Our heat-treatment laboratory sinters and anneals small ceramic and alloy samples in air, and loses hours whenever a furnace must cool before the next sample.
We need a bench-top box furnace with a sliding platform that takes a sample in and out while the chamber stays hot.

1. Temperature: 1,600 °C for long runs and 1,700 °C for up to an hour. From cold to 1,600 °C within 4 hours.
2. Chamber volume: at least 17 litres.
3. Platform: samples up to 130 mm across, 10 mm high and 1.5 kg. Pulled out, the whole sample must stand at least 50 mm in front of the furnace.
4. One gloved hand moves the platform, with no more than 40 N.
5. Now and then a tray of 180 x 220 mm and up to 8 kg goes on the chamber floor, through the fully opened front.
6. Opening the front must cut the heating within its first 10 mm of travel. A second, independent device must stop an over-temperature.
7. Space on the bench: 900 mm wide and 950 mm deep with the platform in, mains cable not counted. A fixed extraction hood hangs 1,050 mm above the bench, and nothing may rise above that in use.
8. Mass: at most 250 kg, the bench's limit.
9. Supply: 230 V, 50 Hz, single phase, at most 45 A.
10. Staff work beside it: outer walls below 70 °C.
11. Our stores hold 96 x 96 mm panel controllers (IEC 61554) and 22 mm operators (IEC 60947-5-1); the panel must take them. Logging is by RS-485 through a nine-pin D-sub socket.
12. Volume: 60 a year.

The maker is a general equipment builder with sheet-metal, machining, welding, woodworking and electrical assembly shops. It has regular suppliers of castings, mouldings, technical ceramics, insulation, windings, coatings and catalogue parts.

**Design reasoning**

**A hole in a hot wall**

The chamber has to stay hot while samples change, so I first ask what an opening costs. At 1,600 °C a black opening radiates 5.67e-8 x 1,873⁴, about 700 kW/m². If the whole front slid out as a drawer, its 312 x 290 mm throat would throw up to 63 kW at the operator. A slot of 218 x 47 mm throws 7 kW at most. That is still close to all the heating power I can have, so something must choke the slot for nearly the whole stroke.

The platform therefore runs through a slot in the shut door and carries its own stoppers. A fibre plug, 210 x 41 mm and 260 mm long, lies in front of the sample plate; its last 55 mm are only 23 mm high and nest round the plate's front edge. Two baffles behind the plate choke the slot's upper part. Behind the collar on the door's front, the plug clears the slot by 4 mm at the sides and 3 mm above and below. It chokes the slot but does not seal it.

Large trays need the full front. A door that lifts would have to rise 383 mm before its lower edge passed the throat, which puts its top at 1,319 mm, through the hood. I hang it on a vertical pivot at the right, with 120 degrees of swing. The platform passes through the door, so the carriage must come out of its slides first. That suits an occasional job, but not a hot one, with glowing rods in hand and 63 kW from the throat. A lock must keep the carriage in its slides and the door shut until the chamber has cooled to a temperature still to be worked out; the platform's own stroke stays free.

**Carrying a sample from outside the heat**

Rails inside the chamber would rub at 1,600 °C. I cantilever the platform from a crossbar in front of the door instead, on two arms that run on ball slides outside the case. The 32 mm gap between case and inner shell carries hot air, so the slides get boxes of their own on the side walls. They are bought 45 x 450 mm slides for 45 kg, and the loaded carriage weighs about 12 kg. With 500 mm slides the baffles would end 13 mm in front of the collar, and the slot would stand open; these keep the baffles' last 37 mm in it.

Two rods reach through the slot. They are dense sintered silicon carbide, 15.8 mm in diameter and 550 mm long, with 15 mm shanks. I size them for 2 kg. The sample alone puts 10 N x 335 mm on each rod, which is 10 MPa at the shank. With the furniture I estimate 7.4 N m a rod, or 22 MPa, against a bending strength of about 400 MPa.

Bearers and shelf are the same ceramic, so they grow with the rods. They hang by ears in ground notches, with 2 mm a side to grow. Alumina fibre would fuse to the glaze on hot silicon carbide, so plate and baffles rest on zirconia fibre saddles and stay 2 mm clear elsewhere.

A rigid steel grip would loosen as it warmed. Each rod is clamped in a split socket, in 0.5 mm of mica, by two M6 bolts over disc springs that give 630 N each. At an estimated 230 °C the steel outgrows the rod by about 0.05 mm; the springs are pressed 0.9 mm.

The rods try to twist the crossbar. By estimate, the 40 x 5 mm flat and its rib alone would let the plug drop about 1.5 mm at the tunnel's inner end, half the gap. Square tubes of 20 x 2 mm from sockets to arms bring that to about 0.4 mm. With the rods' own bending I expect 0.7 mm; slide play comes on top and is to be tested.

**Eight volts from the mains**

At 1,700 °C in air I choose molybdenum disilicide elements. Each takes 8 V and 1,125 W. Straight from 230 V I would need 29 in series, and at 72 mm pitch each side wall has room for four. Eight in series make 64 V, 9 kW and 140 A, so the base holds a transformer. The mains side draws 9,000 / 230 = 39 A.

The core's limbs are 60 x 120 mm with 50 primary turns at 115 V each, which gives 115 / (4.44 x 50 x 50 x 0.0072) = 1.44 T over the gross section. Cold elements have a low resistance, so thyristors on the primary start softly and limit the current.

**Lining, air and weight**

The lining fills about 0.11 m³. In bubble-alumina brick, at about 1.4 t/m³, it would weigh some 150 kg; in fibre board, at about 0.4 t/m³, it weighs 44 kg. Brick would take the furnace past 300 kg, so I use board.

Hot faces and the throat's rear frame are 1800 grade, most of the boards behind them 1600 grade, and the outermost at the sides 1260. Floor, roof and rear are 100 mm thick. Joints round the chamber are stepped by rebates and laps; the one between the throat's two frames, farther forward, is straight. With 0.3 W/mK, 0.8 m² mean area and 0.12 m of board, the walls lose 0.3 x 0.8 x 1,500 / 0.12 = 3 kW, which leaves 6 kW for heating up.

That loss has to leave between two shells. Two 120 mm fans under the deck are rated at 160 m³/h each; at that flow 3 kW warms the air by 28 K. A thermostat keeps them running until the shell is cool.

**Making sixty a year**

Sixty sets don't pay for press tools, so the case, base and door are laser-cut and folded steel: 1.5 mm for case and door, 2 mm for the base, 3 mm for the deck. Folds need bend reliefs and flanges that a brake can reach. The carriage's frame is mostly sawn from 304 flat and tube, and welded. Its rod seats are bored after welding, so that they lie parallel to the arms.

Fibre boards are routed from stock thicknesses, so inside corners carry the cutter's radius. Silicon carbide parts are pressed and sintered by a supplier; only the rods' shanks and notch floors are ground. Slides, elements, fans, switchgear, latches and thermocouples are bought.

**Order of assembly**

The base is fitted with front panel, switchgear and transformer, and wired while open. Deck and case follow. The inner shell is lined separately, slid in from behind and bolted from below. Then come thermocouples, elements and braids, the door, the rail boxes and slides, and the carriage. The covers close last.

**Against the brief**

1. Temperature and heating time: to be tested. The hot-face board is rated 1,800 °C and the silicon carbide 1,750 °C in air.
2. Volume: met, 254 x 254 x 305 mm or 19.7 litres.
3. Sample: size, weight and reach met; free running through the slot under load is to be tested. The plate is 160 mm across and sized for 2 kg. A 10 mm sample passes 4 mm under the slot's roof, before sag and slide play. The plate's rear edge lies 315 mm behind the case's front, and the collar stands 83 mm before it. At the full 450 mm stroke the plate is 450 - 315 - 83 = 52 mm in front of the collar.
4. Pulling force: to be tested; I expect under 30 N.
5. Tray: met, once the chamber has cooled. The 200 x 250 mm hearth plate is laid out for 100 N, about 10 kg.
6. Cut-out: met. The door switch's plunger is fully released after 4 mm at the door's free edge. A limiter with its own thermocouple opens the contactor.
7. Space: met, 800 mm wide, about 840 mm deep with the sensor lead behind, and 950 mm high.
8. Mass: met by estimate at about 200 kg; to be weighed.
9. Supply: not shown yet. At full power the heaters take 39 A, which leaves 6 A for the transformer's losses and magnetising current, fans and controls. Their total has to be worked out before release. The current limit for cold elements is to be tested.
10. Wall temperature: to be tested.
11. Panel and logging: met. The cut-outs follow both standards, and the D-sub socket is wired to the controller.
12. Volume: not costed. The sheet-metal and fibre parts need no press tools; the pressed ceramics need dies at their supplier.

The buyer has still to be asked about the limits on load height, long holds and element changes. These weak spots remain:

- Only the carriage closes the slot, so a load on the hearth plate must stay under about 94 mm high.
- The baffles and their shelf fill only 25 of the slot's 47 mm in height. Over the outer part of the stroke 19 mm below them stay open, which can lose up to 3 kW. A third baffle, under the shelf, must choke them. How it hangs there clear of the glaze has to be worked out, and the rods' load and sag again, so that it clears the slot's floor.
- The crossbar gets hot and needs gloves. Staff beside it could brush against it, so a ventilated guard of 1 mm stainless sheet covers bar and sockets, on posts 12 mm long. The temperatures of the guard and of the bare arms are to be tested.
- Silicon carbide glazes slowly at 1,650 to 1,700 °C in air, so rods, bearers, shelf and saddles are wearing parts.
- The supply terminals stay live with the breaker off, so service starts at the wall isolator. Behind the rear hatch they have a screwed cover of their own, of 2 mm polycarbonate, with a warning sign.
- The trigger board's firmware has still to be proved.
- Long holds at 400 to 700 °C decay the elements.
- An element is 440 mm long and lifts out upward, so the furnace must be drawn out from under the hood to change one. At about 200 kg it needs slide plates under its feet, which have still to be added to the parts, and a lift table locked level with the bench, which the service instructions must ask for.

The model that follows has neither the third baffle nor the lock for carriage and door yet. Both hold up its release, and so do the proof of the firmware and the total of the supply current.

design.py (build123d, millimetres) builds the pieces and their assembly, and ends with product, the parts list, where each made piece names the folder of its shop programs. Its other words: bodies: what moves as one, the first standing still; joins: how the copies of a body hold; joints: a tree, each at 0 in the pose drawn; stops: copies that meet at the end of a range; followers: pushed along until they touch; order: each copy with the way it comes from, and how far; show: about six seconds of the product at work; carries: the load of its use; yearly: how many are made in a year; spec: the ratings, loads, sizes and flows of such a product; drives: what moves each axis; tools: tool points with their payload; harnesses: wires and cables with their ends, holds and runs, cut to length. Part 1 of 7:

FILE: design.py
import math

from build123d import *


# ---- Body. The case's front lies on y = 0.
WIDTH, DEPTH, FRONT, CHAMFER = 625, 580, 65, 22
HALF = WIDTH / 2
FOOT_H, DECK_Z, TOP_Z = 35, 352, 940
T, TB, DECK_T = 1.5, 2, 3  # sheet of case and door, of the base, and of its deck
LIP = 25  # flanges of base and case
EDGE = 0.5  # chamfer of turned pieces
CEMENT = 0.2  # room for it in a round seat, on the diameter
SETTING = 3  # travel in the slots by which rail boxes and catch plate are set
PITCH = {3: 0.5, 4: 0.7, 5: 0.8, 6: 1, 8: 1.25}  # ISO 261 coarse
CLEAR = {3: 3.4, 4: 4.5, 5: 5.5, 6: 6.6, 8: 9}  # ISO 273 medium
CLINCH = {4: (5.4, 7.9, 2), 6: (8.7, 11, 4)}  # shank, body, height
WASHER = {4: (4.3, 9, 0.8), 5: (5.3, 10, 1), 6: (6.4, 12, 1.6), 8: (8.4, 16, 1.6), 12: (13, 24, 2.5)}  # ISO 7089: bore, outside, thickness
SPRING = {4: (4.1, 7.6, 0.9), 5: (5.1, 9.2, 1.2), 6: (6.1, 11.8, 1.6), 8: (8.1, 14.8, 2)}  # DIN 127 B, pressed flat
TOOTHED = {4: (4.3, 8, 0.5), 6: (6.4, 11, 0.7), 8: (8.4, 15, 0.8)}  # DIN 6797 A, pressed flat
WASHER_T, SPRING_T, TOOTHED_T = ({d: size[2] for d, size in table.items()} for table in (WASHER, SPRING, TOOTHED))
HEXAGON = {3: (5.5, 2, 2.4), 4: (7, 2.8, 3.2), 5: (8, 3.5, 4.7), 6: (10, 4, 5.2), 8: (13, 5.3, 6.8)}  # flats, head, nut
NUT_H = {d: size[2] for d, size in HEXAGON.items()}

# ---- Base
UNDER_DECK = DECK_Z - DECK_T
BASE_H = UNDER_DECK - FOOT_H
BASE_Z = (FOOT_H + DECK_Z) / 2  # its middle
FLOOR_Z = FOOT_H + TB
FOOT_X, FOOT_YS = 291, (16, 530)
FEET = [(s * FOOT_X, y) for s in (-1, 1) for y in FOOT_YS]
FOOT_D, FOOT_SOLE, PAD, PAD_H = 42, 38, 30, 10
RIB_YS, RIB_W, RIB_H, RIB_L = (105, 305, 365, 545), 40, 20, 540  # two bed channels and two floor stiffeners
BED_Z, BED_L = FLOOR_Z + RIB_H, WIDTH - 4 * TB - 1
DECK_BOLTS = [(s * 298, y) for s in (-1, 1) for y in (50, 260, 470)]
VENT_W, VENT_L, VENT_PITCH = 5, 30, (15, 45)
HATCH_W, HATCH_H, HATCH_LAP = 540, 250, 22  # service opening at the rear
HATCH_SCREWS = [(s * 281, z) for s in (-1, 1) for z in (-130, 0, 130)]
RECESS_W, RECESS_H, RECESS_R, PANEL_Y = 545, 186, 14, -45
PANEL_W, PANEL_H = 570, 236
PANEL_SCREWS = [(s * 275, z) for s in (-1, 1) for z in (-108, 108)]
FRONT_BOSS_D, FRONT_THREAD, FRONT_DRILL = 10, 8, 11  # the panel's seats on the front
SIDE_SCREW_Y, SIDE_SCREW_DZ = -5, 135  # with these four out, front and panel draw forward as one
FRONT_GAP = 0.5  # to pan and deck
CONTROLLER_AT, SERIAL_AT = (-157, 193), (-33, 143.5)
KEY_X, KEY_Z, KEY_PITCH = 122, 152.5, 62
START_AT, STOP_AT, SELECTOR_AT, LAMP_AT = (KEY_X - KEY_PITCH, KEY_Z), (KEY_X, KEY_Z), (KEY_X + KEY_PITCH, KEY_Z), (KEY_X, KEY_Z + KEY_PITCH)
SERIAL_PITCH = 25  # D-sub 9
BREAKER_Y, MAINS_AT, CONDUIT_AT, SENSOR_AT = 416.5, (528, 100), (125, 192), (518, 280)  # on the left side: y, z
MAINS_D, CONDUIT_D, SENSOR_D, CONDUIT_SLEEVE = 23, 10, 5, 27
PG29, PG9 = 37, 15.2  # the glands' threads, DIN 40430
CLIP_SCREW = (-302.5, 212)  # holds the thermocouple lead at the rear corner
CHANNEL_YS, CHANNEL_L = (70, 345, 511), 570  # under the deck
FAN_X, FAN_Y = 140, sum(CHANNEL_YS[1:]) / 2
FAN_ATS = [(s * FAN_X, FAN_Y) for s in (-1, 1)]
DECK_TIE = (-55, FAN_Y + 28)  # bridge for the fans' leads
DECK_GROMMETS, LIMIT_GROMMET = ((220, 548), (-150, 559)), (-107, 553)  # for bond, thermostats and limit lead, out of the way of the shell's spacers
DECK_GROMMET_D, GROMMET_D = 16, 10

# ---- Transformer, 9 kVA, 230 / 64 V: UI 180 core at 1.5 T, both limbs in series
# The two coils are wound alike and linked at the same end, so that their fluxes add round the core.
CORE_L, CORE_W, CORE_H, LIMB, CORE_HOLE, SLEEVE_WALL = 300, 180, 120, 60, 11, 1.2
VOLTS, HERTZ, WATTS, LAMINATION, PRIMARY_TURNS, SECONDARY_TURNS = 230, 50, 9000, 0.5, 50, 14  # turns on each limb
CLAMP_H, CLAMP_L, CLAMP_T, CLAMP_HOLE, SLING_Y, SLING_D = 45, 250, 3, 37, 105, 16
CORE_Y, CORE_Z = sum(RIB_YS[:2]) / 2, BED_Z + CLAMP_H + CORE_H / 2
YOKE_X, LIMB_Y = (CORE_L - LIMB) / 2, (CORE_W - LIMB) / 2
BED_X = YOKE_X + CLAMP_HOLE
PRIMARY_L, BARRIER_L, SECONDARY_L = 170, 152, 140
COIL_BUILD = (0.2, 3, 13, 14, 25)  # from the limb: former, primary, barrier, secondary
COIL_TOP, COIL_BOTTOM = (CORE_Z + s * (CORE_H / 2 + COIL_BUILD[-1]) for s in (1, -1))
END_TURN_X = SECONDARY_L / 2 - SECONDARY_L / SECONDARY_TURNS + 1  # tails and link lie outside this, on the end turn alone
TAIL_L, TAIL_W, TAIL_RISE_Y, TAIL_LIFT, TAIL_NOTCH = 70, 16, 23, 7, (11, 20)
TAG_Z, TAG_T, TAG_W, TAG_X = CORE_Z + CORE_H / 2 + CLAMP_H, 8, 36, YOKE_X - CLAMP_HOLE  # terminal boards
PRIMARY_X, PRIMARY_DY, TIE_PITCH = 18, 65, 11
STUD_SEAT = TAG_Z + TAG_T + SPRING_T[8] + NUT_H[8]
BAR_X, BAR_W, BAR_T, BAR_LAP_Z = 50, 25, 3, 315  # copper bars, 140 A
FEED_Z, FEED_D, CLEAT_DY = STUD_SEAT + BAR_T, 12, 105  # the secondary's cables, 50 mm2
PALM_W, PALM_L, PALM_T, BARREL_D, BARREL_L = 20, 13, 3.5, 14, 31  # their lugs
BUSHING_T, BUSHING_SCREW_X = 3, 87

# ---- Switchgear
GEAR_X, GEAR_Y, GEAR_Z = (-245, 280), (340, 565), BED_Z + TB
DIN_AT, DIN_L, DIN_SEAT = (-35, 490), 320, 2  # EN 60715, 35 x 7.5
TERMINAL_XS = [-174 + 5.2 * k for k in range(14)]
EARTH_TERMINAL_X = TERMINAL_XS.pop(11)  # it parts the mains from the thermocouple
BRIDGED = (7, 10)  # the middle ones of the terminals for the fans and for the neutral
TERMINAL_SIZE, BREAKER_SIZE = (5.2, 47.7, 42, 33.4, 31.5, 1), (35.6, 85, 68, 45, 44, 2)  # width, height, depth, front, shoulder, poles
CONTROL_FUSE_SIZE, FAST_FUSE_SIZE = (35, 80, 60, 45, 42, 2), (35, 110, 72, 45, 46, 1)
LIMITER_SIZE, CONTACTOR_SIZE = (45, 90, 95, 45, 70, 4), (55, 114, 130, 68.4, 91, 3)
CONTROL_FUSE_X, LIMITER_X, CONTACTOR_X, FAST_FUSE_X = -77, -35, 20, 74
SECOND_CLAMP = 14  # each pole of the contactor has two clamps, one so far under the other
END_STOP_W, END_STOP_XS = 8, (-181, -99, 96)
BREAKER_X, BREAKER_RAIL_L, STAND_T, STAND_HOLE = -239.5, 70, 3, (20, 22)
SUPPLY_X, SUPPLY_Y, SUPPLY_RAIL_L, WING_H = -207, 497, 50, 44  # the supply terminals face the hatch, on a wing of the breaker's stand
SUPPLY_SIZE = (12.2, 55.5, 47.5, 24, 42, 1)
SHROUD_T, SHROUD_H, SHROUD_DEEP = 2, 80, 57  # the supply terminals' cover: sheet, height, room over the wing
SHROUD_XS, SHROUD_SCREW = (-27, 27, 44), (37, 28)  # from the supply rail's middle: free edge, riser and foot's end; its screws and their pitch
SIGN_W, SIGN_T = 40, 0.3
SUPPLY_XS = [SUPPLY_X + END_STOP_W / 2 + k * SUPPLY_SIZE[0] for k in (-1, 0, 1)]  # neutral, line, earth
EARTH_TIE = (438, 85)  # on the stand, for the earth link: y, z
SINK_AT, SINK_W, SINK_L, SINK_H, SINK_HOLE = (210, 380, 170), 100, 140, 60, (57, 50)  # it stands upright under the right fan: 1 K/W, for 40 W
SINK_BASE, SINK_FOOT, FIN_PITCH, SINK_STAND_W, SINK_STAND_HOLE = 10, 3, 12, 128, (40, 13)
THYRISTOR_X, THYRISTOR_PITCH, THYRISTOR_H, POST_PITCH, LINK_T = -FIN_PITCH / 2, 80, 31, 20, 2
THYRISTOR_BODY = 68
CUTOUT_ON_SINK, CUTOUT_PITCH, CUTOUT_EAR, CUTOUT_H, CUTOUT_TABS = (2.5 * FIN_PITCH, 48), 24, 0.7, 20, 12
AUXILIARY_Y, AUXILIARY_PITCH = -40, 8
TRIGGER_AT, TRIGGER_SIZE, TRIGGER_HOLE, STANDOFF = (205, 505), (120, 60), (55, 25), 10  # just inside the hatch
TRIGGER_T, TRIGGER_R = 1.6, 2
CT_AT, CT_PITCH, CT_H = (FAST_FUSE_X, 400), 46, 50
EARTH_AT, LUG_T = (-278, 470), 1.2
BOND_X, BOND_Y, BOND_Z = -235, -25, 86  # the panel's earth studs
FRAME_BOND, SHELL_BOND, CASE_BONDS = (290, 295), (220, 420), [(299, 548), (299, 520)]  # earth studs: x, z on rear frame and inner shell; x, y on the case's lip

# ---- Ways for the wires
TIE_SLOT, TIE_SLOT_PITCH = (3, 6), 10
LOOM_Y, LOOM_TIE_XS, SIGNAL_TIE_X = 60, (155, 90, 15, -85, -155), -222  # the channel behind the panel
SLACK_Y, SLACK_Z = -10, 105  # the loops that let the front be drawn out with its wires on
DUCT_XS, DUCT_W, DUCT_H, DUCT_L, DUCT_WALL = (-190, -255), 25, 40, 240, 1.5  # control wires, signals
DUCT_SLOT, DUCT_PITCH, DUCT_SILL, DUCT_NECK = 8, 20, 10, 4
BRIDGE_X, BRIDGE_Y, BRIDGE_Z, BRIDGE_W, BRIDGE_TIE_XS = (-175, 125), 416, 142, 22, (-167, -113, 0, 40, 80)  # before the device rail
MAST_X, MAST_Y, MAST_W, MAST_TOP, MAST_PITCH, MAST_TIE_ZS = -128, 565, 66, 310, 22, (295, 230, 165)  # behind it
MAST_RELIEF = 14  # its foot keeps clear of the gear plate's screw
MAST_TIE_XS = [MAST_X + k * MAST_PITCH for k in (-1, 0, 1)]
TAB = 24  # their feet
TRUNK_X, DOOR_LEAD_X, SIGNAL_X = -185, -198, -114
GEAR_TIES = [(TRUNK_X, 394), (DOOR_LEAD_X, 412), (DOOR_LEAD_X, 518), (SIGNAL_X, 425)]

# ---- Case
CASE_H = TOP_Z - DECK_Z
TOP_LIP, TOP_RAIL = 52, 40
COVER_W, COVER_L = 566, 556
COVER_SCREWS = [(s * 271, k * 260) for s in (-1, 1) for k in (-1, 1)]
BACK_W, BACK_H = 615, 576
BACK_SCREWS = [(s * 298, z) for s in (-1, 1) for z in (-260, 0, 260)]
BACK_GROMMET = (-240, 385)
COVER_RIB_X, COVER_RIB_T = 5.5 * VENT_PITCH[0], 3  # between two rows of slots
COVER_RIB_PROFILE = ((245, 0), (245, 7), (185, 7), (100, 20))  # from its middle, and depth: the ends clear the shield and the braids

# ---- Chamber
CH_W, CH_H, CH_L, CH_Y = 254, 254, 305, 110
BOARD, SIDE_BOARD, OUTER_BOARD, THIN_BOARD = 50, 60, 40, 25  # as sold
REBATE, NICHE, NICHE_RIB, BOARD_EDGE = 10, 20, 12, 2
SPACER_D, SPACER_H, SPACER_X = 30, 20, 260
SPACERS = [(s * SPACER_X, y) for s in (-1, 1) for y in CHANNEL_YS[:2]]
HOT_X, HOT_Z = CH_W / 2 + SIDE_BOARD, CH_H / 2 + BOARD
LINING_X, LINING_Z = HOT_X + BOARD + OUTER_BOARD, HOT_Z + BOARD
CH_BACK = CH_Y + CH_L
LINING_BACK = CH_BACK + 2 * BOARD
CH_Z = DECK_Z + SPACER_H + T + LINING_Z  # the chamber's axis
SEAL_Y, STEP_L, DOOR_STEP_L = -2, 56, 55
STAGGER = 25  # the backing boards lap the throat frame, so that no joint runs straight through the lining
BACKING_Y = CH_Y - STAGGER
MOUTH, THROATS, DOOR_STEPS = (430, 410), ((352, 330), (312, 290)), ((330, 322), (276, 282))
TIE_YS, TIE_W, TIE_H, TIE_T = (55, 470), 60, 25, 2.5
SKIRT, SHELL_SLING_YS, SHELL_SLING_D = 11, (130, 395), 12
BEAM_STUDS = [(s * 9, y + 20) for y in TIE_YS for s in (-1, 1)]
HANGERS = [(0, CH_Y + CH_L / 2 + k * 100) for k in (-1, 0, 1)]
HANGER_D, HANGER_HEAD, HANGER_HEAD_H, HANGER_L, HANGER_HOLE = 8, 22, 6, 116, 2
R_CLIP_D, R_CLIP_L = 1.6, 36
HANGER_CLIP = 2 * BOARD + TIE_T + TB + WASHER_T[8] + R_CLIP_D / 2  # over the roof's hot face
HEARTH_PLATE = (200, 250, 6)
HOT_D, COLD_D, LEG_PITCH, HOT_L, TAPER, CONE_L, STANDOUT = 6, 12, 36, 215, 25, 15, 100  # element 6/12
TIP_L, TIP_SKIN = 30, 0.3  # sprayed aluminium, where the braids grip
ROOF_Z = CH_Z + LINING_Z
ELEMENT_YS = [CH_Y + CH_L / 2 + (2 * k - 3) * LEG_PITCH for k in range(4)]
ELEMENTS = [(s * CH_W / 2, y) for s in (-1, 1) for y in ELEMENT_YS]
FIRST_LEG, LAST_LEG = ELEMENT_YS[0] - LEG_PITCH / 2, ELEMENT_YS[-1] + LEG_PITCH / 2
PASSAGE_D = COLD_D + 4  # the legs hang free in roof, plug and cap
ELEMENT_PLUG, CAP_SIZE, CAP_T, HOLDER_L, HOLDER_H, HOLDER_T = (15, THIN_BOARD), (40, 66), 10, 60, 20, 12
BRAID_H, BRAID_T, BRAID_BOW, PINCH = 20, 4, 46, 15
BAND_H, BAND_T, BAND_BITE, BAND_DRAW = 16, 0.8, 0.2, 1  # the spring clamp round a braid's eye, and the way that each ear has to draw up
BRAID_Z = ROOF_Z + STANDOUT - BRAID_H / 2 - 3
SHIELD_XS, SHIELD_YS, SHIELD_T = (100, 195), (43, 105, 525), 2  # mica over the live braids: inner and outer edge; front edge, bridge's rear edge, ends
SHIELD_POSTS = [(s * 165, y) for y in TIE_YS for s in (-1, 1)]
SHIELD_FLATS, SHIELD_POST_H, SHIELD_THREAD, SHIELD_DRILL = 13, 99, 13, 17
INSULATOR_D, INSULATOR_H, INSULATOR_THREAD, INSULATOR_ZS = 25, 30, 10.5, (-170, 200)
RISER_Y, TONGUE_Y = LINING_BACK + T + INSULATOR_H, FIRST_LEG - BRAID_BOW - BRAID_T / 2 - INSULATOR_H
BUSHING_SCREWS = [(s * BUSHING_SCREW_X, RISER_Y + BAR_T / 2) for s in (-1, 1)]
PROBE_ZS = (98, 42)  # one thermocouple for the controller, and one for the limiter
PROBE_D, PROBE_HOLE, PROBE_L, PROBE_PITCH, PROBE_FLANGE = 8, 8.5, 200, 38, 3
# Copper leads serve type B up to 100 C, and the shell's back has twice that: heads and leads stand off it on pillars, in the fans' air.
PILLAR_D, PILLAR_H, PILLAR_THREAD, SKIRT_GAP = 13, 35, 12, 100
PILLAR_TOP = LINING_BACK + T + PILLAR_H
PROBE_BRIDGE_W, PROBE_BRIDGE_H, PROBE_BRIDGE_END, PROBE_BRIDGE_SILL = 50, 22, 15, 10
JUNCTION_W, JUNCTION_TOP, JUNCTION_PITCH, JUNCTION_CLAMP = 20, 11, 10, 7  # the block on its flange, and its two clamps
PROBE_CLIPS = [(-125, PROBE_ZS[0] - 10), (-230, 10), (-230, -120), (-100, -20), (-100, -140)]  # keep both leads off the shell and the live riser bar
PILLARS = [(0, z) for z in INSULATOR_ZS] + PROBE_CLIPS
SHELL_THERMOSTATS = ((-200, -130), (-170, -130))  # run-on and cut-out: here the shell has 100 to 135 C with the fans, and over 200 without
THERMOSTAT_STUDS = [(x, z + s * CUTOUT_PITCH / 2) for x, z in SHELL_THERMOSTATS for s in (-1, 1)]

# ---- Door
DOOR_Z0, DOOR_Z1, DOOR_BACK = 362, 936, -5
DOOR_H, DOOR_MIDDLE = DOOR_Z1 - DOOR_Z0, (DOOR_Z0 + DOOR_Z1) / 2
DOOR_VENT_L, DOOR_VENT_PITCH = 36, 16
PIVOT, PIN_D, PIN_L, BUSH_D, BUSH_L, BUSH_FLANGE = (297, -40), 12, 18, 16, 14, 1.5
BOSS_D, BOSS_L, PRESS, PLAY, WELD_BEVEL = 22, 12, 0.05, 0.12, 3
SWING, STOP_R, STOP_FROM, STOP_L = 120, 25, 210, 10  # the stop pin and its arc
DOUBLER_X, DOUBLER_T = 261, 5  # in the door's hinge corners
STILE_X, STILE_W, STILE_L = 256, 48, DOOR_H - 2 * (T + DOUBLER_T)  # channels behind the skin
POST_D, POST_THREAD, POST_DRILL = 14, 14, 18
TRAY_SHIM, TRAY_SHIMS = (6, 12, 1), 2  # on each post; none to four set the lining to its seal
SHUT_STOP, SHUT_STOP_D = (-269, 660), 12  # the latches draw it against the case
DOWELS, DOWEL_D, DOWEL_SINK = [(s * 90, k * 95) for s in (-1, 1) for k in (-1, 1)], 8, 32  # ceramic pins through the door's steps
HINGE_W, HINGE_T, HINGE_END, HINGE_SCREW_YS, BACKING_T = 28, 6, 72, (14, 58), 8
TRAY_W, TRAY_H, TRAY_Y, PLATE_Y = 450, 430, SEAL_Y - BOARD, -12
DOOR_GAP = 3  # between lining and mouth frame: only the seal touches
DOOR_FACE, DOOR_LINING_T, OUTER_STEP_L = SEAL_Y - DOOR_GAP, BOARD - DOOR_GAP, DOOR_STEP_L + DOOR_GAP
POSTS = [(s * 248, k * 165) for s in (-1, 1) for k in (-1, 1)]
ROPE_W, ROPE_H, ROPE_R, ROPE, ROPE_GROOVE = 392, 370, 30, 12, 7.5  # the seal's middle line, its section, its groove's depth
SLOT_Z, SLOT_W, SLOT_H = 592, 226, 54
TUNNEL_GAPS, TUNNEL_R = (4, 3), 6.5  # behind the collar the slot closes in on the plug: beside it, and over and under it
COLLAR_W, COLLAR_H, COLLAR_PROUD, COLLAR_EDGE = 280, 112, 18, 3
HANDLE_AT, HANDLE_L, HANDLE_W, HANDLE_T, HANDLE_OUT = (-265, 678), 232, 18, 8, 40
HANDLE_R, HANDLE_EDGE, HANDLE_THREAD, HANDLE_DRILL = 16, 1.5, 10, 13
TOGGLE_Z, HOOK_Y = 648, -17
NUT_PLATE = (12, 26, 5)  # behind the catch plate
FLIP_Z, FLIP_Y, KEEPER_Y, FLIP_PITCH, FLIP_KNOB = 790, 12, -14, 38, 40
SWITCH_Z, SWITCH_W, SWITCH_SCREW_Y, SWITCH_PITCH, SWITCH_END, SWITCH_TRAVEL = 381, 28, 19, 21, 80, 4
STRIKER_FACE, STRIKER_Y, STRIKER_PITCH, STRIKER_T = -4, -14.5, 14, 2.5
STRIKER_HOLE = 6.5  # room to set where the switch trips
SWITCH_ENTRY = 30  # depth of the switch's socket for the conduit

# ---- Rail boxes and carriage
BOX_W, BOX_H, BOX_L, BOX_FLANGE = 82, 134, 523, 20
BOX_Y = DEPTH - BOX_L / 2
BOX_SCREW_YS, BOX_SCREW_Z = (-210, 0, 210), 78.5
LID_SCREWS = [(s * (BOX_L / 2 - 7), k * 57) for s in (-1, 1) for k in (-1, 1)]
WINDOW_X, WINDOW_W, WINDOW_H = 53, 34, 57
CROSS_Y, CROSS_L, FLAT_H, FLAT_T = -150, 742, 40, 5
STIFFENER_H, STIFFENER_T = 16, 5  # the rib round the carriage
RELIEF_D, RELIEF_L, RELIEF_POINT = 5, 1, 1.5  # drilled in it for the tips of the slide's screws
LOOP_W, LOOP_OUT, LOOP_D, LOOP_R = 116, 68, 10, 15
SCREEN_T, SCREEN_GAP, SCREEN_H = 1, 12, 60  # the guard round crossbar and sockets: sheet, room before the rib, inner height
SCREEN_BACKS, SCREEN_STEP_X = (43, 56), 125  # its rear edges behind the rib's face: short of the door's handle, and over the sockets
SCREEN_POST_D, SCREEN_THREAD, SCREEN_DRILL = 10, 7, 10
SCREEN_SCREWS = [(x, 0) for x in (-350, -180, 180, 350)]  # away from the hot sockets
GUSSET, GUSSET_T, GUSSET_Z = 115, 3, 6
SLIDE_Y, STROKE, TAKEN_OUT = 59, 450, 1250  # the carriage is taken out of its slides before the door swings
ARM_X = CROSS_L / 2 - FLAT_T
SLIDE_SHIM, CARRIER_SETBACK = 1.5, 8  # shims of 0.5 to 3 are picked to give each slide 12.7 to 13.5
TUBE_W, TUBE_WALL, TUBE_R = 20, 2, 3  # square tubes behind the crossbar take the platform's twist to the arms
ROD_X, ROD_D, ROD_L, ROD_PLAY, ROD_ROOM = 95, 16, 550, 0.2, 20
# Each rod is clamped in a split socket, in a wrap of mica. Disc springs keep the grip as the steel outgrows the rod
SOCKET_W, SOCKET_L, SOCKET_T, SOCKET_GAP, PACKING_T = 45, 45, 12, 2, 0.5
SOCKET_CAP_W, SOCKET_CAP_L, SOCKET_CAP_Y, SOCKET_BOLT_X = 42, 20, 13, 14.5
SHANK_D, SHANK_RUN_OUT = ROD_D - 2 * PACKING_T, 1  # the run-out keeps the wrap from creeping out
DISC_STACK = (6.2, 12.5, 3.1)  # bore, outside and fitted height of four discs that stand 4 high when free
PLUG_SETBACK, PLUG_W, PLUG_T, PLUG_LS = 75, 210, 23, (75, 130, 55)
PLUG_Y = CROSS_Y + FLAT_T + PLUG_SETBACK
PLUG_UNDER = FLAT_H / 2 - 2  # set down, the carriage stands on its guard and the arms' ends; if the guard gives way, the steel frame still keeps the plug clear
PLUG_PIN_D, PLUG_PIN_L, PLUG_REBATE, PLUG_RECESS = 10, 130, 6, 8
PLUG_BEARING = 130  # the plug lies dry on the rods as far as they stay under 1400 C, and clears them beyond
CROSS_PIN_D, CROSS_PIN_L, CROSS_PIN_Y = 4, 40, 115  # it takes the plug along
SAMPLE_Y, SAMPLE_D, SAMPLE_T, SAMPLE_Z = 235, 160, 10, 2
BEARER_T, BEARER_PITCH, BEARER_DROP = 12, 70, 14
BAFFLE_Y, BAFFLE_L, BAFFLE_GAP, BAFFLE_Z = 363, 82, 18, 6
# Bearers and shelf are of the rods' own ceramic. They hang dry between them, by ears that lie in ground notches, and have room to grow
EAR_X, EAR_T, GROWTH, NOTCH_W, NOTCH_Z = ROD_X + 4, 8, 2, 14, 6
# Alumina fibre would fuse to the glaze on silicon carbide: plate and baffles lie on saddles of zirconia, and are 2 clear elsewhere
SADDLE_L, SADDLE_W, SADDLE_H, SADDLE_T = 130, 19, 7, 3
SHELF_T, SHELF_Z, SHELF_RIB_Z, SHELF_RIB_PITCH, SADDLE_SINK = 6, BAFFLE_Z - 2, 12, 50, 1
RIB_GROOVE_W, RIB_GROOVE_X = SADDLE_W + 1, EAR_X - BEARER_T / 2
BETWEEN_RODS = 2 * (ROD_X - GROWTH) - ROD_D

# ---- Ball slide 45 x 450
SLIDE_H = 45  # height of the slide
SLIDE_L = 450  # length, shut
SLIDE_DEEP = 12.7  # thickness, from cabinet to drawer
SLIDE_T = 1.2  # steel thickness
SLIDE_BALL = 3.5  # ball diameter
SLIDE_MH = 37.4  # height of the middle rail
SLIDE_DH = 29.8  # height of the drawer rail
SLIDE_CX = [37, 261, 389]  # screw holes of the cabinet rail, back from the front end
SLIDE_DX = [35, 195, 387]  # screw holes of the drawer rail, back from the front end
SLIDE_HOLE = 4.5  # screw hole
SLIDE_BACK = 3  # the moving rails end so far before the back
SLIDE_SLOT, SLIDE_PITCH = 10, 16  # the slots behind each screw hole
SLIDE_WINDOWS = ((71, 12), (97, 18), (114, 5))  # in the middle rail: back from the front end, and length
SLIDE_WEB, SLIDE_RACE = 3.4, 7.6  # the middle rail's web and the balls' middle, over the cabinet
SLIDE_TAB, SLIDE_TAB_L, SLIDE_TAB_YS = 14, 4, (6, 12)  # lanced tabs that stop the middle rail
GUIDE_END, GUIDE_TOP, GUIDE_GAP, GUIDE_SILL = 17, 9.5, 10, 7  # the guide in the middle rail's mouth, and the gap in it
RELEASE_PIVOT, RELEASE_RIVET, RELEASE_TIP, BARB_YS, RELEASED = 292, 4, 209, (2, 9), 7  # the drawer rail's catch, and the angle that frees it

# ---- Toggle latch 66
LATCH_L = 66  # length shut, from the lever's tail to the bail's end
LATCH_W = 30  # width over the bail
LATCH_LEVER_W = 24  # width over the lever
LATCH_T = 1.2  # sheet thickness
LATCH_XB = 28  # bail's outer end, from the lever's pivot
LATCH_BAIL_T = 1.8  # thickness of the bail's strip
LATCH_BAIL_H, LATCH_CHEEK = 4.2, 10  # its depth in the hook, and beside the lever
LATCH_ZP = 8.4  # lever's pivot above the base's back
LATCH_ZB = 6  # middle of the bail above the base's back
LATCH_RP = 6.6  # lever's height above its pivot
LATCH_E = 7  # bail's pivot behind the lever's pivot
LATCH_PIN = 3  # rivet diameter
LATCH_BL = 35  # base's tail, from the lever's pivot
LATCH_HX = [-11, -29]  # screw holes, from the lever's pivot
LATCH_HOLE = 4.3  # screw hole

# ---- Its catch plate
CATCH_W = 25  # width
CATCH_T = 1.2  # sheet thickness
CATCH_LONG = 16.5  # length over all
CATCH_HOOK = 12.5  # hook's width; goes inside the bail
CATCH_ZB = 6  # middle of the bail above the back
CATCH_BAR = 3  # wire that the hook takes
CATCH_HX = 9.5  # screw holes behind the bearing line
CATCH_PITCH = 14  # between the two screw holes
CATCH_HOLE = 4.3  # screw hole

# ---- Temperature controller 96 x 96
CONTROLLER_W = 96  # width of the front
CONTROLLER_H = 96  # height of the front
CONTROLLER_FRONT = 12  # how far the front stands over the panel
CONTROLLER_BODY_W = 91.4  # width of the body
CONTROLLER_BODY_H = 91.4  # height of the body
CONTROLLER_DEPTH = 80  # body behind the panel's front, without the terminals
CONTROLLER_WINDOW = (88, 62, 13)  # width, height, and its middle above the axis
CONTROLLER_TALL = 18  # height of the upper digits
CONTROLLER_ROWS = 10  # screw terminals in a column, of two
CONTROLLER_PITCH = 7.6  # terminal to terminal

# ---- Fan 120 x 38
FAN_S = 120  # side of the square frame
FAN_T = 38  # depth of the frame
FAN_P = 105  # pitch of the four screw holes
FAN_HOLE = 4.3  # screw hole
FAN_FL = 5  # thickness of each of the two flanges
FAN_BORE = 115  # air duct's inner diameter
FAN_HUB = 64  # rotor hub's diameter
FAN_BLADES = 5  # blades
FAN_ARMS = 3  # struts that hold the motor
FAN_ARM = 5  # depth of the struts
FAN_WIRE = 1.7  # lead's outer diameter
GUARD_WIRE, GUARD_RINGS, GUARD_PITCH = 1.6, 7, 7.5  # finger guard

# ---- Push button 22
BUTTON_BEZEL = 29.5  # bezel diameter
BUTTON_BEZEL_H = 11  # bezel height
BUTTON_THREAD = 22  # barrel thread, major diameter
BUTTON_BUTTON = 22.5  # button diameter
BUTTON_TRAVEL = 4  # button travel
BUTTON_BLOCKS = [-10, 0]  # x of each contact block's middle
BUTTON_BLOCK_L = 40  # contact block length, along y
BUTTON_DEPTH = 52  # depth behind the panel's front

# ---- Selector 22
SELECTOR_REACH = 14  # handle's length from the axis to its pointer end
SELECTOR_BEZEL = 30  # bezel diameter
SELECTOR_RIM = 9  # bezel height above the panel
SELECTOR_FACE = 23  # diameter of the turning part in the bezel
SELECTOR_TALL = 25  # highest point above the panel
SELECTOR_DEPTH = 45  # depth behind the panel's front, without wires
SELECTOR_BLOCKS = (-10, 10)  # x of each contact block's middle

# ---- P-clip 5
CLIP_D = 5  # diameter of the cable or bundle that it holds
CLIP_W = 10  # width of the band
CLIP_T = 1.2  # thickness of the band
CLIP_BEND = 1  # inner radius of the upper leg's bend
CLIP_HOLE = 4.4  # screw hole
CLIP_HX = 10.5  # from the cable's axis to the screw
CLIP_END = 15.5  # from the cable's axis to the legs' end
CLIP_SEAT = 2 * CLIP_T + 0.2  # under the screw's head

# ---- Signal lamp 22
LAMP_D = 22  # body's thread
LAMP_HEAD = 29  # collar diameter
LAMP_FRONT = 12  # height in front of the panel
LAMP_DEPTH = 42  # depth behind the panel's front face
LAMP_NUT = 29  # nut diameter
LAMP_NUTH = 5  # nut thickness
LAMP_SCREW = 6.5  # terminal screw's head
LAMP_SPIGOT, LAMP_SHANK = (18, 6), (3, 6)  # diameter and length of the lens's spigot, and of a terminal screw's shank
LAMP_POLES = [(s * 6, 0, 9 - LAMP_DEPTH) for s in (-1, 1)]

LEFT, RIGHT, FORE, AFT, DOWN, UP = (-1, 0, 0), (1, 0, 0), (0, -1, 0), (0, 1, 0), (0, 0, -1), (0, 0, 1)
SIDES = (-1, 1)
STANDING, HANGING = ((Align.CENTER, Align.CENTER, end) for end in (Align.MIN, Align.MAX))
CUT = Mode.SUBTRACT


# ======== Features that the pieces share
def on(point, way, x=None):
    """A place at the point, with its z along the way."""
    return Location(Plane(point, x_dir=x, z_dir=way))


def block(x0, x1, y0, y1, z0, z1, mode=Mode.ADD):
    with Locations(((x0 + x1) / 2, (y0 + y1) / 2, (z0 + z1) / 2)):
        Box(abs(x1 - x0), abs(y1 - y0), abs(z1 - z0), mode=mode)


def boss(points, way, d, length, mode=Mode.ADD):
    with Locations(*[on(p, way) for p in points]):
        Cylinder(d / 2, length, align=STANDING, mode=mode)


def drill(points, way, d, depth):
    boss(points, way, d, depth, CUT)


def run(section, axis, start, end, mode=Mode.ADD):
    """Extrudes a section along an axis. It is drawn in y, z for "x"; in x, z for "y"; in x, y for "z"."""
    plane = {"x": Plane.YZ.offset(start), "y": Plane.XZ.offset(-end), "z": Plane.XY.offset(start)}[axis]
    extrude(plane * section, amount=end - start, dir=plane.z_dir, mode=mode)


def bent(points, t, r=None, centred=False):
    """Section of a bent sheet, inner radius r: the metal lies to the left of the points, or evenly about them."""
    r, points = r or t, [Vector(p) for p in points]
    ways = [(b - a).normalized() for a, b in zip(points, points[1:])]
    lefts = [Vector(-w.Y, w.X) for w in ways]
    mitres = [lefts[0], *((a + b) / (1 + a.dot(b)) for a, b in zip(lefts, lefts[1:])), lefts[-1]]
    right = [p - m * (t / 2 * centred) for p, m in zip(points, mitres)]
    left = [p + m * t for p, m in zip(right, mitres)]
    with BuildSketch() as section:
        Polygon(*right, *left[::-1], align=None)
        for k in range(1, len(points) - 1):
            inner, outer = (left, right) if lefts[k - 1].dot(ways[k]) > 0 else (right, left)
            fillet(section.vertices().sort_by_distance(outer[k])[0], r + t)
            fillet(section.vertices().sort_by_distance(inner[k])[0], r)
    return section.sketch


def oblong(w, h, r=0, at=((0, 0),)):
    with BuildSketch() as section:
        with Locations(*at):
            RectangleRounded(w, h, r) if r else Rectangle(w, h)
    return section.sketch


def vents(columns, rows, at=(0, 0), length=VENT_L, pitch=VENT_PITCH):
    with BuildSketch() as field:
        with Locations(at):
            with GridLocations(*pitch, columns, rows):
                SlotOverall(length, VENT_W, rotation=90)
    return field.sketch


def nose(back, inset=0):
    """The corners of the chamfered front, from the left side round to the right."""
    x, y, c = HALF - inset, inset - FRONT, CHAMFER - inset * (2 - math.sqrt(2))
    return [(-x, back), (-x, y + c), (c - x, y), (x - c, y), (x, y + c), (x, back)]


def plan(back, inset=0, x0=-HALF, x1=HALF):
    """The body's outline from above, between x0 and x1."""
    with BuildSketch() as section:
        Polygon(*nose(back, inset), align=None)
        fillet(section.vertices().filter_by(lambda v: v.Y < back - 1), inset or 2 * TB)
        with Locations(((x0 + x1) / 2, 0)):
            Rectangle(x1 - x0, 3 * DEPTH, mode=Mode.INTERSECT)
    return section.sketch


def corners(x, y, about=(0, 0)):
    return [(about[0] + s * x, about[1] + k * y) for s in SIDES for k in SIDES]


def pair(middle, pitch):
    return (middle - pitch / 2, middle + pitch / 2)


def tie_slots(points, across=False):
    """A cable tie passes each pair, round a bundle that runs along y (across: along x)."""
    with BuildSketch() as slots:
        with Locations(*[Location(point, 90 * across) for point in points]):
            with GridLocations(TIE_SLOT_PITCH, 0, 2, 1):
                RectangleRounded(*TIE_SLOT, 1)
    return slots.sketch


def screw_slots(points, d, rotation=0):
    with BuildSketch() as slots:
        with Locations(*points):
            SlotCenterToCenter(SETTING, CLEAR[d], rotation=rotation)
    return slots.sketch


def channel(length, t=TB):
    """It runs along x, and stands on its toes."""
    w = RIB_W / 2
    with BuildPart() as rib:
        run(bent([(w, 0), (w, RIB_H), (-w, RIB_H), (-w, 0)], t), "x", -length / 2, length / 2)
    return rib.part


# ======== Base
def make_base_pan():
    start, end = CHAMFER - FRONT + TB / math.sqrt(2) + FRONT_GAP, DEPTH - TB
    with BuildPart() as pan:
        run(bent([(LIP - HALF, BASE_H), (-HALF, BASE_H), (-HALF, 0), (HALF, 0), (HALF, BASE_H), (HALF - LIP, BASE_H)], TB), "y", start, end)
        run(plan(0, TB + FRONT_GAP, 2 * TB - HALF, HALF - 2 * TB), "z", 0, TB)
        run(vents(21, 3, (0, CORE_Y)), "z", 0, TB, CUT)
        drill([(x, y, 0) for x, y in FEET], UP, CLEAR[8], TB)
        drill([(*EARTH_AT, 0)], UP, 6, TB)
        drill([(BOND_X, BOND_Y, 0)], UP, 4, TB)
        drill([(x, y, BASE_H) for x, y in DECK_BOLTS], DOWN, CLINCH[6][0], TB)
        for s in SIDES:
            drill([(s * HALF, SIDE_SCREW_Y, z - FOOT_H) for z in pair(BASE_Z, 2 * SIDE_SCREW_DZ)], (-s, 0, 0), CLEAR[4], TB)
        for (y, z), d in ((MAINS_AT, PG29 + 0.5), (CONDUIT_AT, PG9 + 0.3), (SENSOR_AT, GROMMET_D)):
            drill([(-HALF, y, z - FOOT_H)], RIGHT, d, TB)
        run(oblong(36.5, 46, at=[(BREAKER_Y, BASE_Z - FOOT_H)]), "x", -HALF, TB - HALF, CUT)  # two modules of DIN 43880
    return pan.part


def make_base_front():
    with BuildPart() as front:
        run(bent(nose(0)[1:-1], TB), "z", 0, BASE_H - FRONT_GAP)
        run(oblong(RECESS_W, RECESS_H, RECESS_R, [(0, BASE_Z - FOOT_H)]), "y", -FRONT, TB - FRONT, CUT)
    return front.part


def make_recess_frame():
    x, z, seam = RECESS_W / 2 + T, RECESS_H / 2 + T, 0.1
    with BuildPart() as frame:
        run(bent([(-seam, z), (-x, z), (-x, -z), (x, -z), (x, z), (seam, z)], T, RECESS_R), "y", 0, PANEL_Y + FRONT - TB)
    return frame.part


def tapped_post(d, length, screw, tapped, drilled):
    """It hangs from its tapped end; the other is welded on."""
    with BuildPart() as post:
        boss([(0, 0, 0)], DOWN, d, length)
        chamfer(rims(post, d), EDGE)
        drill([(0, 0, 0)], DOWN, screw, tapped)
        drill([(0, 0, 0)], DOWN, screw - PITCH[screw], drilled)
    return post.part


def make_front_boss():
    return tapped_post(FRONT_BOSS_D, PANEL_Y + FRONT - TB, 4, FRONT_THREAD, FRONT_DRILL)


def make_base_rear_frame():
    with BuildPart() as frame:
        block(-HALF, HALF, -TB, 0, FOOT_H - BASE_Z, UNDER_DECK - BASE_Z)
        run(oblong(HATCH_W, HATCH_H, 10), "y", -TB, 0, CUT)
        drill([(x, 0, z) for x, z in HATCH_SCREWS], FORE, CLINCH[4][0], TB)
        drill([(CLIP_SCREW[0], 0, CLIP_SCREW[1] - BASE_Z)], FORE, CLINCH[4][0], TB)
        drill([(FRAME_BOND[0], 0, FRAME_BOND[1] - BASE_Z)], FORE, 4, TB)
    return frame.part


def make_base_rear_cover():
    with BuildPart() as cover:
        run(oblong(HATCH_W + 2 * HATCH_LAP, HATCH_H + 2 * HATCH_LAP, 4), "y", 0, T)
        run(vents(33, 4, (0, -20)), "y", 0, T, CUT)
        drill([(x, 0, z) for x, z in HATCH_SCREWS], AFT, CLEAR[4], T)
    return cover.part


def floor_channel(length):
    with BuildPart() as rib:
        add(channel(length))
        drill([(s * BED_X, 0, RIB_H) for s in SIDES], DOWN, CLINCH[6][0], TB)
    return rib.part


def make_bed_channel():
    """Carries the transformer right out to the side walls, and the ducts."""
    with BuildPart() as rib:
        add(floor_channel(BED_L))
        drill([(x, 0, RIB_H) for x in DUCT_XS], DOWN, CLINCH[4][0], TB)
    return rib.part


def make_foot_channel():
    """Lies over both front feet, so that they don't bend the floor at its open end."""
    return channel(2 * FOOT_X + PAD - 2 * TB)


def make_loom_channel():
    """Carries the panel's wires."""
    with BuildPart() as rib:
        add(channel(RIB_L))
        run(tie_slots([(x, 0) for x in (*LOOM_TIE_XS, SIGNAL_TIE_X)], across=True), "z", RIB_H - TB, RIB_H, CUT)
    return rib.part


def make_floor_stiffener():
    return floor_channel(RIB_L)


def make_foot_pad():
    with BuildPart() as pad:
        Box(PAD, PAD, PAD_H, align=STANDING)
        drill([(0, 0, 0)], UP, 8, PAD_H)
    return pad.part


def make_deck():
    with BuildPart() as deck:
        run(plan(DEPTH), "z", -DECK_T, 0)
        drill([(x, y, 0) for x, y in DECK_BOLTS], DOWN, CLEAR[6], DECK_T)
        drill([(x, y, 0) for x, y in SPACERS], DOWN, CLEAR[8], DECK_T)
        drill([(x, y, 0) for x, y in FAN_ATS], DOWN, FAN_BORE, DECK_T)
        drill([(x, y, 0) for at in FAN_ATS for x, y in corners(FAN_P / 2, FAN_P / 2, at)], DOWN, CLINCH[4][0], DECK_T)
        run(oblong(BAR_W + 24, 28, 6, [(s * BAR_X, RISER_Y + BAR_T / 2) for s in SIDES]), "z", -DECK_T, 0, CUT)
        run(tie_slots([DECK_TIE]), "z", -DECK_T, 0, CUT)
        drill([(x, y, 0) for x, y in BUSHING_SCREWS], DOWN, CLINCH[4][0], DECK_T)
        drill([(x, y, 0) for x, y in DECK_GROMMETS], DOWN, DECK_GROMMET_D, DECK_T)
        drill([(*LIMIT_GROMMET, 0)], DOWN, GROMMET_D, DECK_T)
    return deck.part


def make_deck_channel():
    with BuildPart() as rib:
        add(channel(CHANNEL_L))
        drill([(s * SPACER_X, 0, RIB_H) for s in SIDES], DOWN, CLEAR[8], TB)
    return rib.part


def make_control_panel():
    keys = [(x, z - BASE_Z) for x, z in (START_AT, STOP_AT, SELECTOR_AT, LAMP_AT)]
    with BuildPart() as panel:
        run(oblong(PANEL_W, PANEL_H, 3), "y", 0, TB)
        run(oblong(92.3, 92.3, at=[(CONTROLLER_AT[0], CONTROLLER_AT[1] - BASE_Z)]), "y", 0, TB, CUT)  # IEC 61554, 96 x 96
        drill([(x, 0, z) for x, z in keys], AFT, 22.4, TB)  # IEC 60947-5-1, with its notch
        run(oblong(3.3, 4, at=[(x, z + 11) for x, z in keys]), "y", 0, TB, CUT)
        run(oblong(19.5, 11.5, 2, [(SERIAL_AT[0], SERIAL_AT[1] - BASE_Z)]), "y", 0, TB, CUT)  # D-sub 9
        with BuildSketch(Plane.XZ):
            with Locations((SERIAL_AT[0], SERIAL_AT[1] - BASE_Z)):
                SlotCenterToCenter(SERIAL_PITCH, 3.2)
        extrude(amount=-TB, mode=CUT)
        drill([(x, 0, z) for x, z in PANEL_SCREWS], AFT, CLEAR[4], TB)
        drill([(BOND_X, 0, BOND_Z - BASE_Z)], AFT, 4, TB)
    return panel.part


def make_panel_bracket():
    x, y = HALF - TB, PANEL_Y + TB  # its heel
    with BuildPart() as bracket:
        run(bent([(-45, 0), (0, 0), (0, 48)], TB), "z", -SIDE_SCREW_DZ - 9, SIDE_SCREW_DZ + 9)
        drill([(u - x, 0, z) for u, z in PANEL_SCREWS if u > 0], AFT, CLEAR[4], TB)
        drill([(0, SIDE_SCREW_Y - y, s * SIDE_SCREW_DZ) for s in SIDES], LEFT, CLINCH[4][0], TB)
    return bracket.part


# ======== Transformer and bars
def make_core():
    with BuildPart() as core:
        block(-CORE_L / 2, CORE_L / 2 - LIMB, -CORE_W / 2, CORE_W / 2, -CORE_H / 2, CORE_H / 2)
        Box(CORE_L - 2 * LIMB, CORE_W - 2 * LIMB, CORE_H, mode=CUT)
        drill([(-YOKE_X, s * LIMB_Y, -CORE_H / 2) for s in SIDES], UP, CORE_HOLE, CORE_H)
    return core.part


def make_core_yoke():
    with BuildPart() as yoke:
        Box(LIMB, CORE_W, CORE_H)
        drill([(0, s * LIMB_Y, -CORE_H / 2) for s in SIDES], UP, CORE_HOLE, CORE_H)
    return yoke.part


def coil(layer, length):
    inner, outer = COIL_BUILD[layer:layer + 2]
    with BuildPart() as ring:
        run(oblong(LIMB + 2 * outer, CORE_H + 2 * outer, outer), "x", -length / 2, length / 2)
        run(oblong(LIMB + 2 * inner, CORE_H + 2 * inner, inner), "x", -length / 2, length / 2, CUT)
    return ring.part


def make_coil_former():
    return coil(0, CORE_L - 2 * LIMB - 1)


def make_primary_winding():
    return coil(1, PRIMARY_L)


def make_coil_barrier():
    return coil(2, BARRIER_L)


def make_secondary_winding():
    return coil(3, SECONDARY_L)


def make_core_sleeve():
    """Keeps a tie bolt from shorting the laminations."""
    return tube(CORE_HOLE - 0.2, CORE_HOLE - 0.2 - 2 * SLEEVE_WALL, CORE_H)

def make_core_clamp():
    w, h, brim = 22, CLAMP_H - CLAMP_T, CLAMP_HOLE + 10
    with BuildPart() as clamp:
        run(bent([(-brim, 0), (-w, 0), (-w, h), (w, h), (w, 0), (brim, 0)], CLAMP_T), "y", -CLAMP_L / 2, CLAMP_L / 2)
        drill([(0, s * LIMB_Y, h) for s in SIDES], UP, CLEAR[8], CLAMP_T)
        drill([(CLAMP_HOLE, y - CORE_Y, 0) for y in RIB_YS[:2]], UP, CLEAR[6], CLAMP_T)
        drill([(-CLAMP_HOLE, y, 0) for y in (-CLEAT_DY, -PRIMARY_DY, 0, PRIMARY_DY, CLEAT_DY)], UP, CLEAR[5], CLAMP_T)
        run(oblong(2 * TAIL_NOTCH[0], TAIL_NOTCH[1], 3, [(-brim, s * (TAIL_RISE_Y + BAR_T / 2)) for s in SIDES]), "z", 0, CLAMP_T, CUT)  # clear of the secondary's tails
        drill([(-brim, s * SLING_Y, CLAMP_H / 2) for s in SIDES], RIGHT, SLING_D, 2 * brim)
    return clamp.part


def tag_board(stud_xs=(), tie_xs=()):
    with BuildPart() as board:
        run(oblong(2 * TAG_X + 20, TAG_W, 4), "z", 0, TAG_T)
        drill([(x, 0, 0) for x in (-TAG_X, TAG_X, *tie_xs)], UP, CLEAR[5], TAG_T)
        if stud_xs:
            drill([(x, 0, 0) for x in stud_xs], UP, CLEAR[8], TAG_T)
    return board.part


def make_primary_board():
    return tag_board((-PRIMARY_X, PRIMARY_X))


def make_terminal_board():
    return tag_board((-BAR_X, BAR_X), pair(0, TIE_PITCH))


def make_cleat_board():
    """The secondary's cables are tied to it against their magnetic force, with the primary's return between them."""
    return tag_board(tie_xs=[x for middle in (-BAR_X, 0, BAR_X) for x in pair(middle, TIE_PITCH)])


def make_bushing_plate():
    """Leads the riser bars through the deck, and keeps the fans' air from blowing back."""
    with BuildPart() as plate:
        with BuildSketch():
            RectangleRounded(2 * BUSHING_SCREW_X + 16, 40, 4)
            with GridLocations(2 * BAR_X, 0, 2, 1):
                SlotCenterToCenter(BAR_W, BAR_T + 3, mode=CUT)
            with GridLocations(2 * BUSHING_SCREW_X, 0, 2, 1):
                Circle(CLEAR[4] / 2, mode=CUT)
        extrude(amount=BUSHING_T)
    return plate.part


def secondary_tail(side, stud_x):
    """Its foot is brazed on a coil's end turn on that side; it rises beside the terminal board and crosses to its stud, clear of the other turns."""
    z, inner, outer, band = STUD_SEAT - COIL_TOP, side * END_TURN_X, side * (END_TURN_X + TAIL_W), TAIL_LIFT + TAIL_W
    far, near = pair(stud_x, side * BAR_W)
    with BuildSketch() as front_view:
        Polygon(*[(outer, 0), (inner, 0), (inner, TAIL_LIFT), (far, TAIL_LIFT), (far, z + BAR_T), (near, z + BAR_T), (near, band), (outer, band)][::-side], align=None)
    with BuildPart() as tail:
        run(bent([(-15, z), (TAIL_RISE_Y, z), (TAIL_RISE_Y, 0), (TAIL_L, 0)], BAR_T), "x", -PRIMARY_L / 2, PRIMARY_L / 2)
        run(front_view.sketch, "y", -TAIL_L, TAIL_L, Mode.INTERSECT)
        drill([(stud_x, 0, z)], UP, CLEAR[8], BAR_T)
    return tail.part


def make_rear_tail():
    return secondary_tail(-1, -BAR_X)


def make_front_tail():
    """It is fitted half a turn round, from the front coil's left end to the right stud."""
    return secondary_tail(1, -BAR_X)


def make_secondary_link():
    """Joins the right-hand end turns of both coils, under them."""
    with BuildPart() as link:
        block(END_TURN_X, END_TURN_X + BAR_W, -TAIL_L, TAIL_L, -BAR_T, 0)
    return link.part


def make_riser_bar():
    with BuildPart() as bar:
        block(-BAR_W / 2, BAR_W / 2, 0, BAR_T, BAR_LAP_Z - CH_Z - 15, BRAID_Z - CH_Z + BRAID_H / 2)
        drill([(0, 0, BAR_LAP_Z - CH_Z)], AFT, CLEAR[8], BAR_T)
        drill([(0, 0, z) for z in (*INSULATOR_ZS, BRAID_Z - CH_Z)], AFT, CLEAR[6], BAR_T)
    return bar.part


# ======== Switchgear
DIN_SCREWS = [(x, DIN_AT[1]) for x in pair(DIN_AT[0], DIN_L - 16)]
STAND_SCREWS = [(BREAKER_X + STAND_HOLE[0], BREAKER_Y + s * STAND_HOLE[1]) for s in SIDES]
SUPPLY_SCREWS = [(x, BASE_Z) for x in pair(SUPPLY_X, SUPPLY_RAIL_L - 16)]
SHROUD_SCREWS = [(SUPPLY_X + SHROUD_SCREW[0], z) for z in pair(BASE_Z, SHROUD_SCREW[1])]
SINK_STAND_SCREWS = [(SINK_AT[0] + s * SINK_STAND_HOLE[0], SINK_AT[1] + SINK_STAND_HOLE[1]) for s in SIDES]
CT_SCREWS = [(x, CT_AT[1]) for x in pair(CT_AT[0], CT_PITCH)]
BRIDGE_SCREWS = [(x - s * BRIDGE_W / 2, BRIDGE_Y - TAB + 8) for s, x in zip(SIDES, BRIDGE_X)]
MAST_STUDS = [(x, MAST_Y - TAB + 8) for x in pair(MAST_X + MAST_RELIEF / 2, MAST_W - MAST_RELIEF - 16)]
DUCT_SCREWS = [(x, y) for y in RIB_YS[:2] for x in DUCT_XS]
GEAR_NUTS = DIN_SCREWS + STAND_SCREWS + SINK_STAND_SCREWS + CT_SCREWS + BRIDGE_SCREWS
SINK_TAPS = [(5, THYRISTOR_X, y) for y in pair(0, THYRISTOR_PITCH)] + [(3, CUTOUT_ON_SINK[0], y) for y in pair(CUTOUT_ON_SINK[1], CUTOUT_PITCH)]  # thread, x, y


def make_gear_plate():
    with BuildPart() as plate:
        block(*GEAR_X, *GEAR_Y, 0, TB)
        fillet(plate.edges().filter_by(Axis.Z), 4)
        drill([(s * BED_X, y, 0) for s in SIDES for y in RIB_YS[2:]], UP, CLEAR[6], TB)
        drill([(x, y, 0) for x, y in GEAR_NUTS], UP, CLINCH[4][0], TB)
        drill([(x, y, 0) for x, y in corners(*TRIGGER_HOLE, TRIGGER_AT)], UP, 4.2, TB)
        drill([(x, y, 0) for x, y in MAST_STUDS], UP, 4, TB)
        run(tie_slots(GEAR_TIES), "z", 0, TB, CUT)
    return plate.part


def make_loom_bridge():
    """Carries the control loom along the devices' front clamps, clear of the trigger board."""
    z, middle, span = BRIDGE_Z - GEAR_Z, sum(BRIDGE_X) / 2, BRIDGE_X[1] - BRIDGE_X[0] - 2 * BRIDGE_W
    with BuildPart() as bridge:
        run(bent([(-TAB, 0), (0, 0), (0, z + BRIDGE_W / 2)], TB), "x", *BRIDGE_X)
        fillet(bridge.edges().filter_by(Axis.Y).group_by(Axis.Z)[-1], 6)
        run(oblong(span, 2 * z - BRIDGE_W, 6, [(middle, 0)]), "y", -TAB, 0, CUT)
        run(tie_slots([(x, z) for x in BRIDGE_TIE_XS], across=True), "y", -TB, 0, CUT)
        drill([(x, y - BRIDGE_Y, 0) for x, y in BRIDGE_SCREWS], UP, CLEAR[4], TB)
    return bridge.part


def make_loom_mast():
    """The leads of fans and thermostats, and of each thermocouple, come down it apart."""
    with BuildPart() as mast:
        run(bent([(-TAB, 0), (0, 0), (0, MAST_TOP - GEAR_Z)], STAND_T), "x", -MAST_W / 2, MAST_W / 2)
        fillet(mast.edges().filter_by(Axis.Y).group_by(Axis.Z)[-1], 6)
        run(oblong(2 * MAST_RELIEF, 2 * MAST_RELIEF, 4, [(-MAST_W / 2, 0)]), "y", -TAB, 0, CUT)
        run(tie_slots([(x - MAST_X, z - GEAR_Z) for x in MAST_TIE_XS for z in MAST_TIE_ZS]), "y", -STAND_T, 0, CUT)
        drill([(x - MAST_X, y - MAST_Y, 0) for x, y in MAST_STUDS], UP, CLEAR[4], STAND_T)
    return mast.part
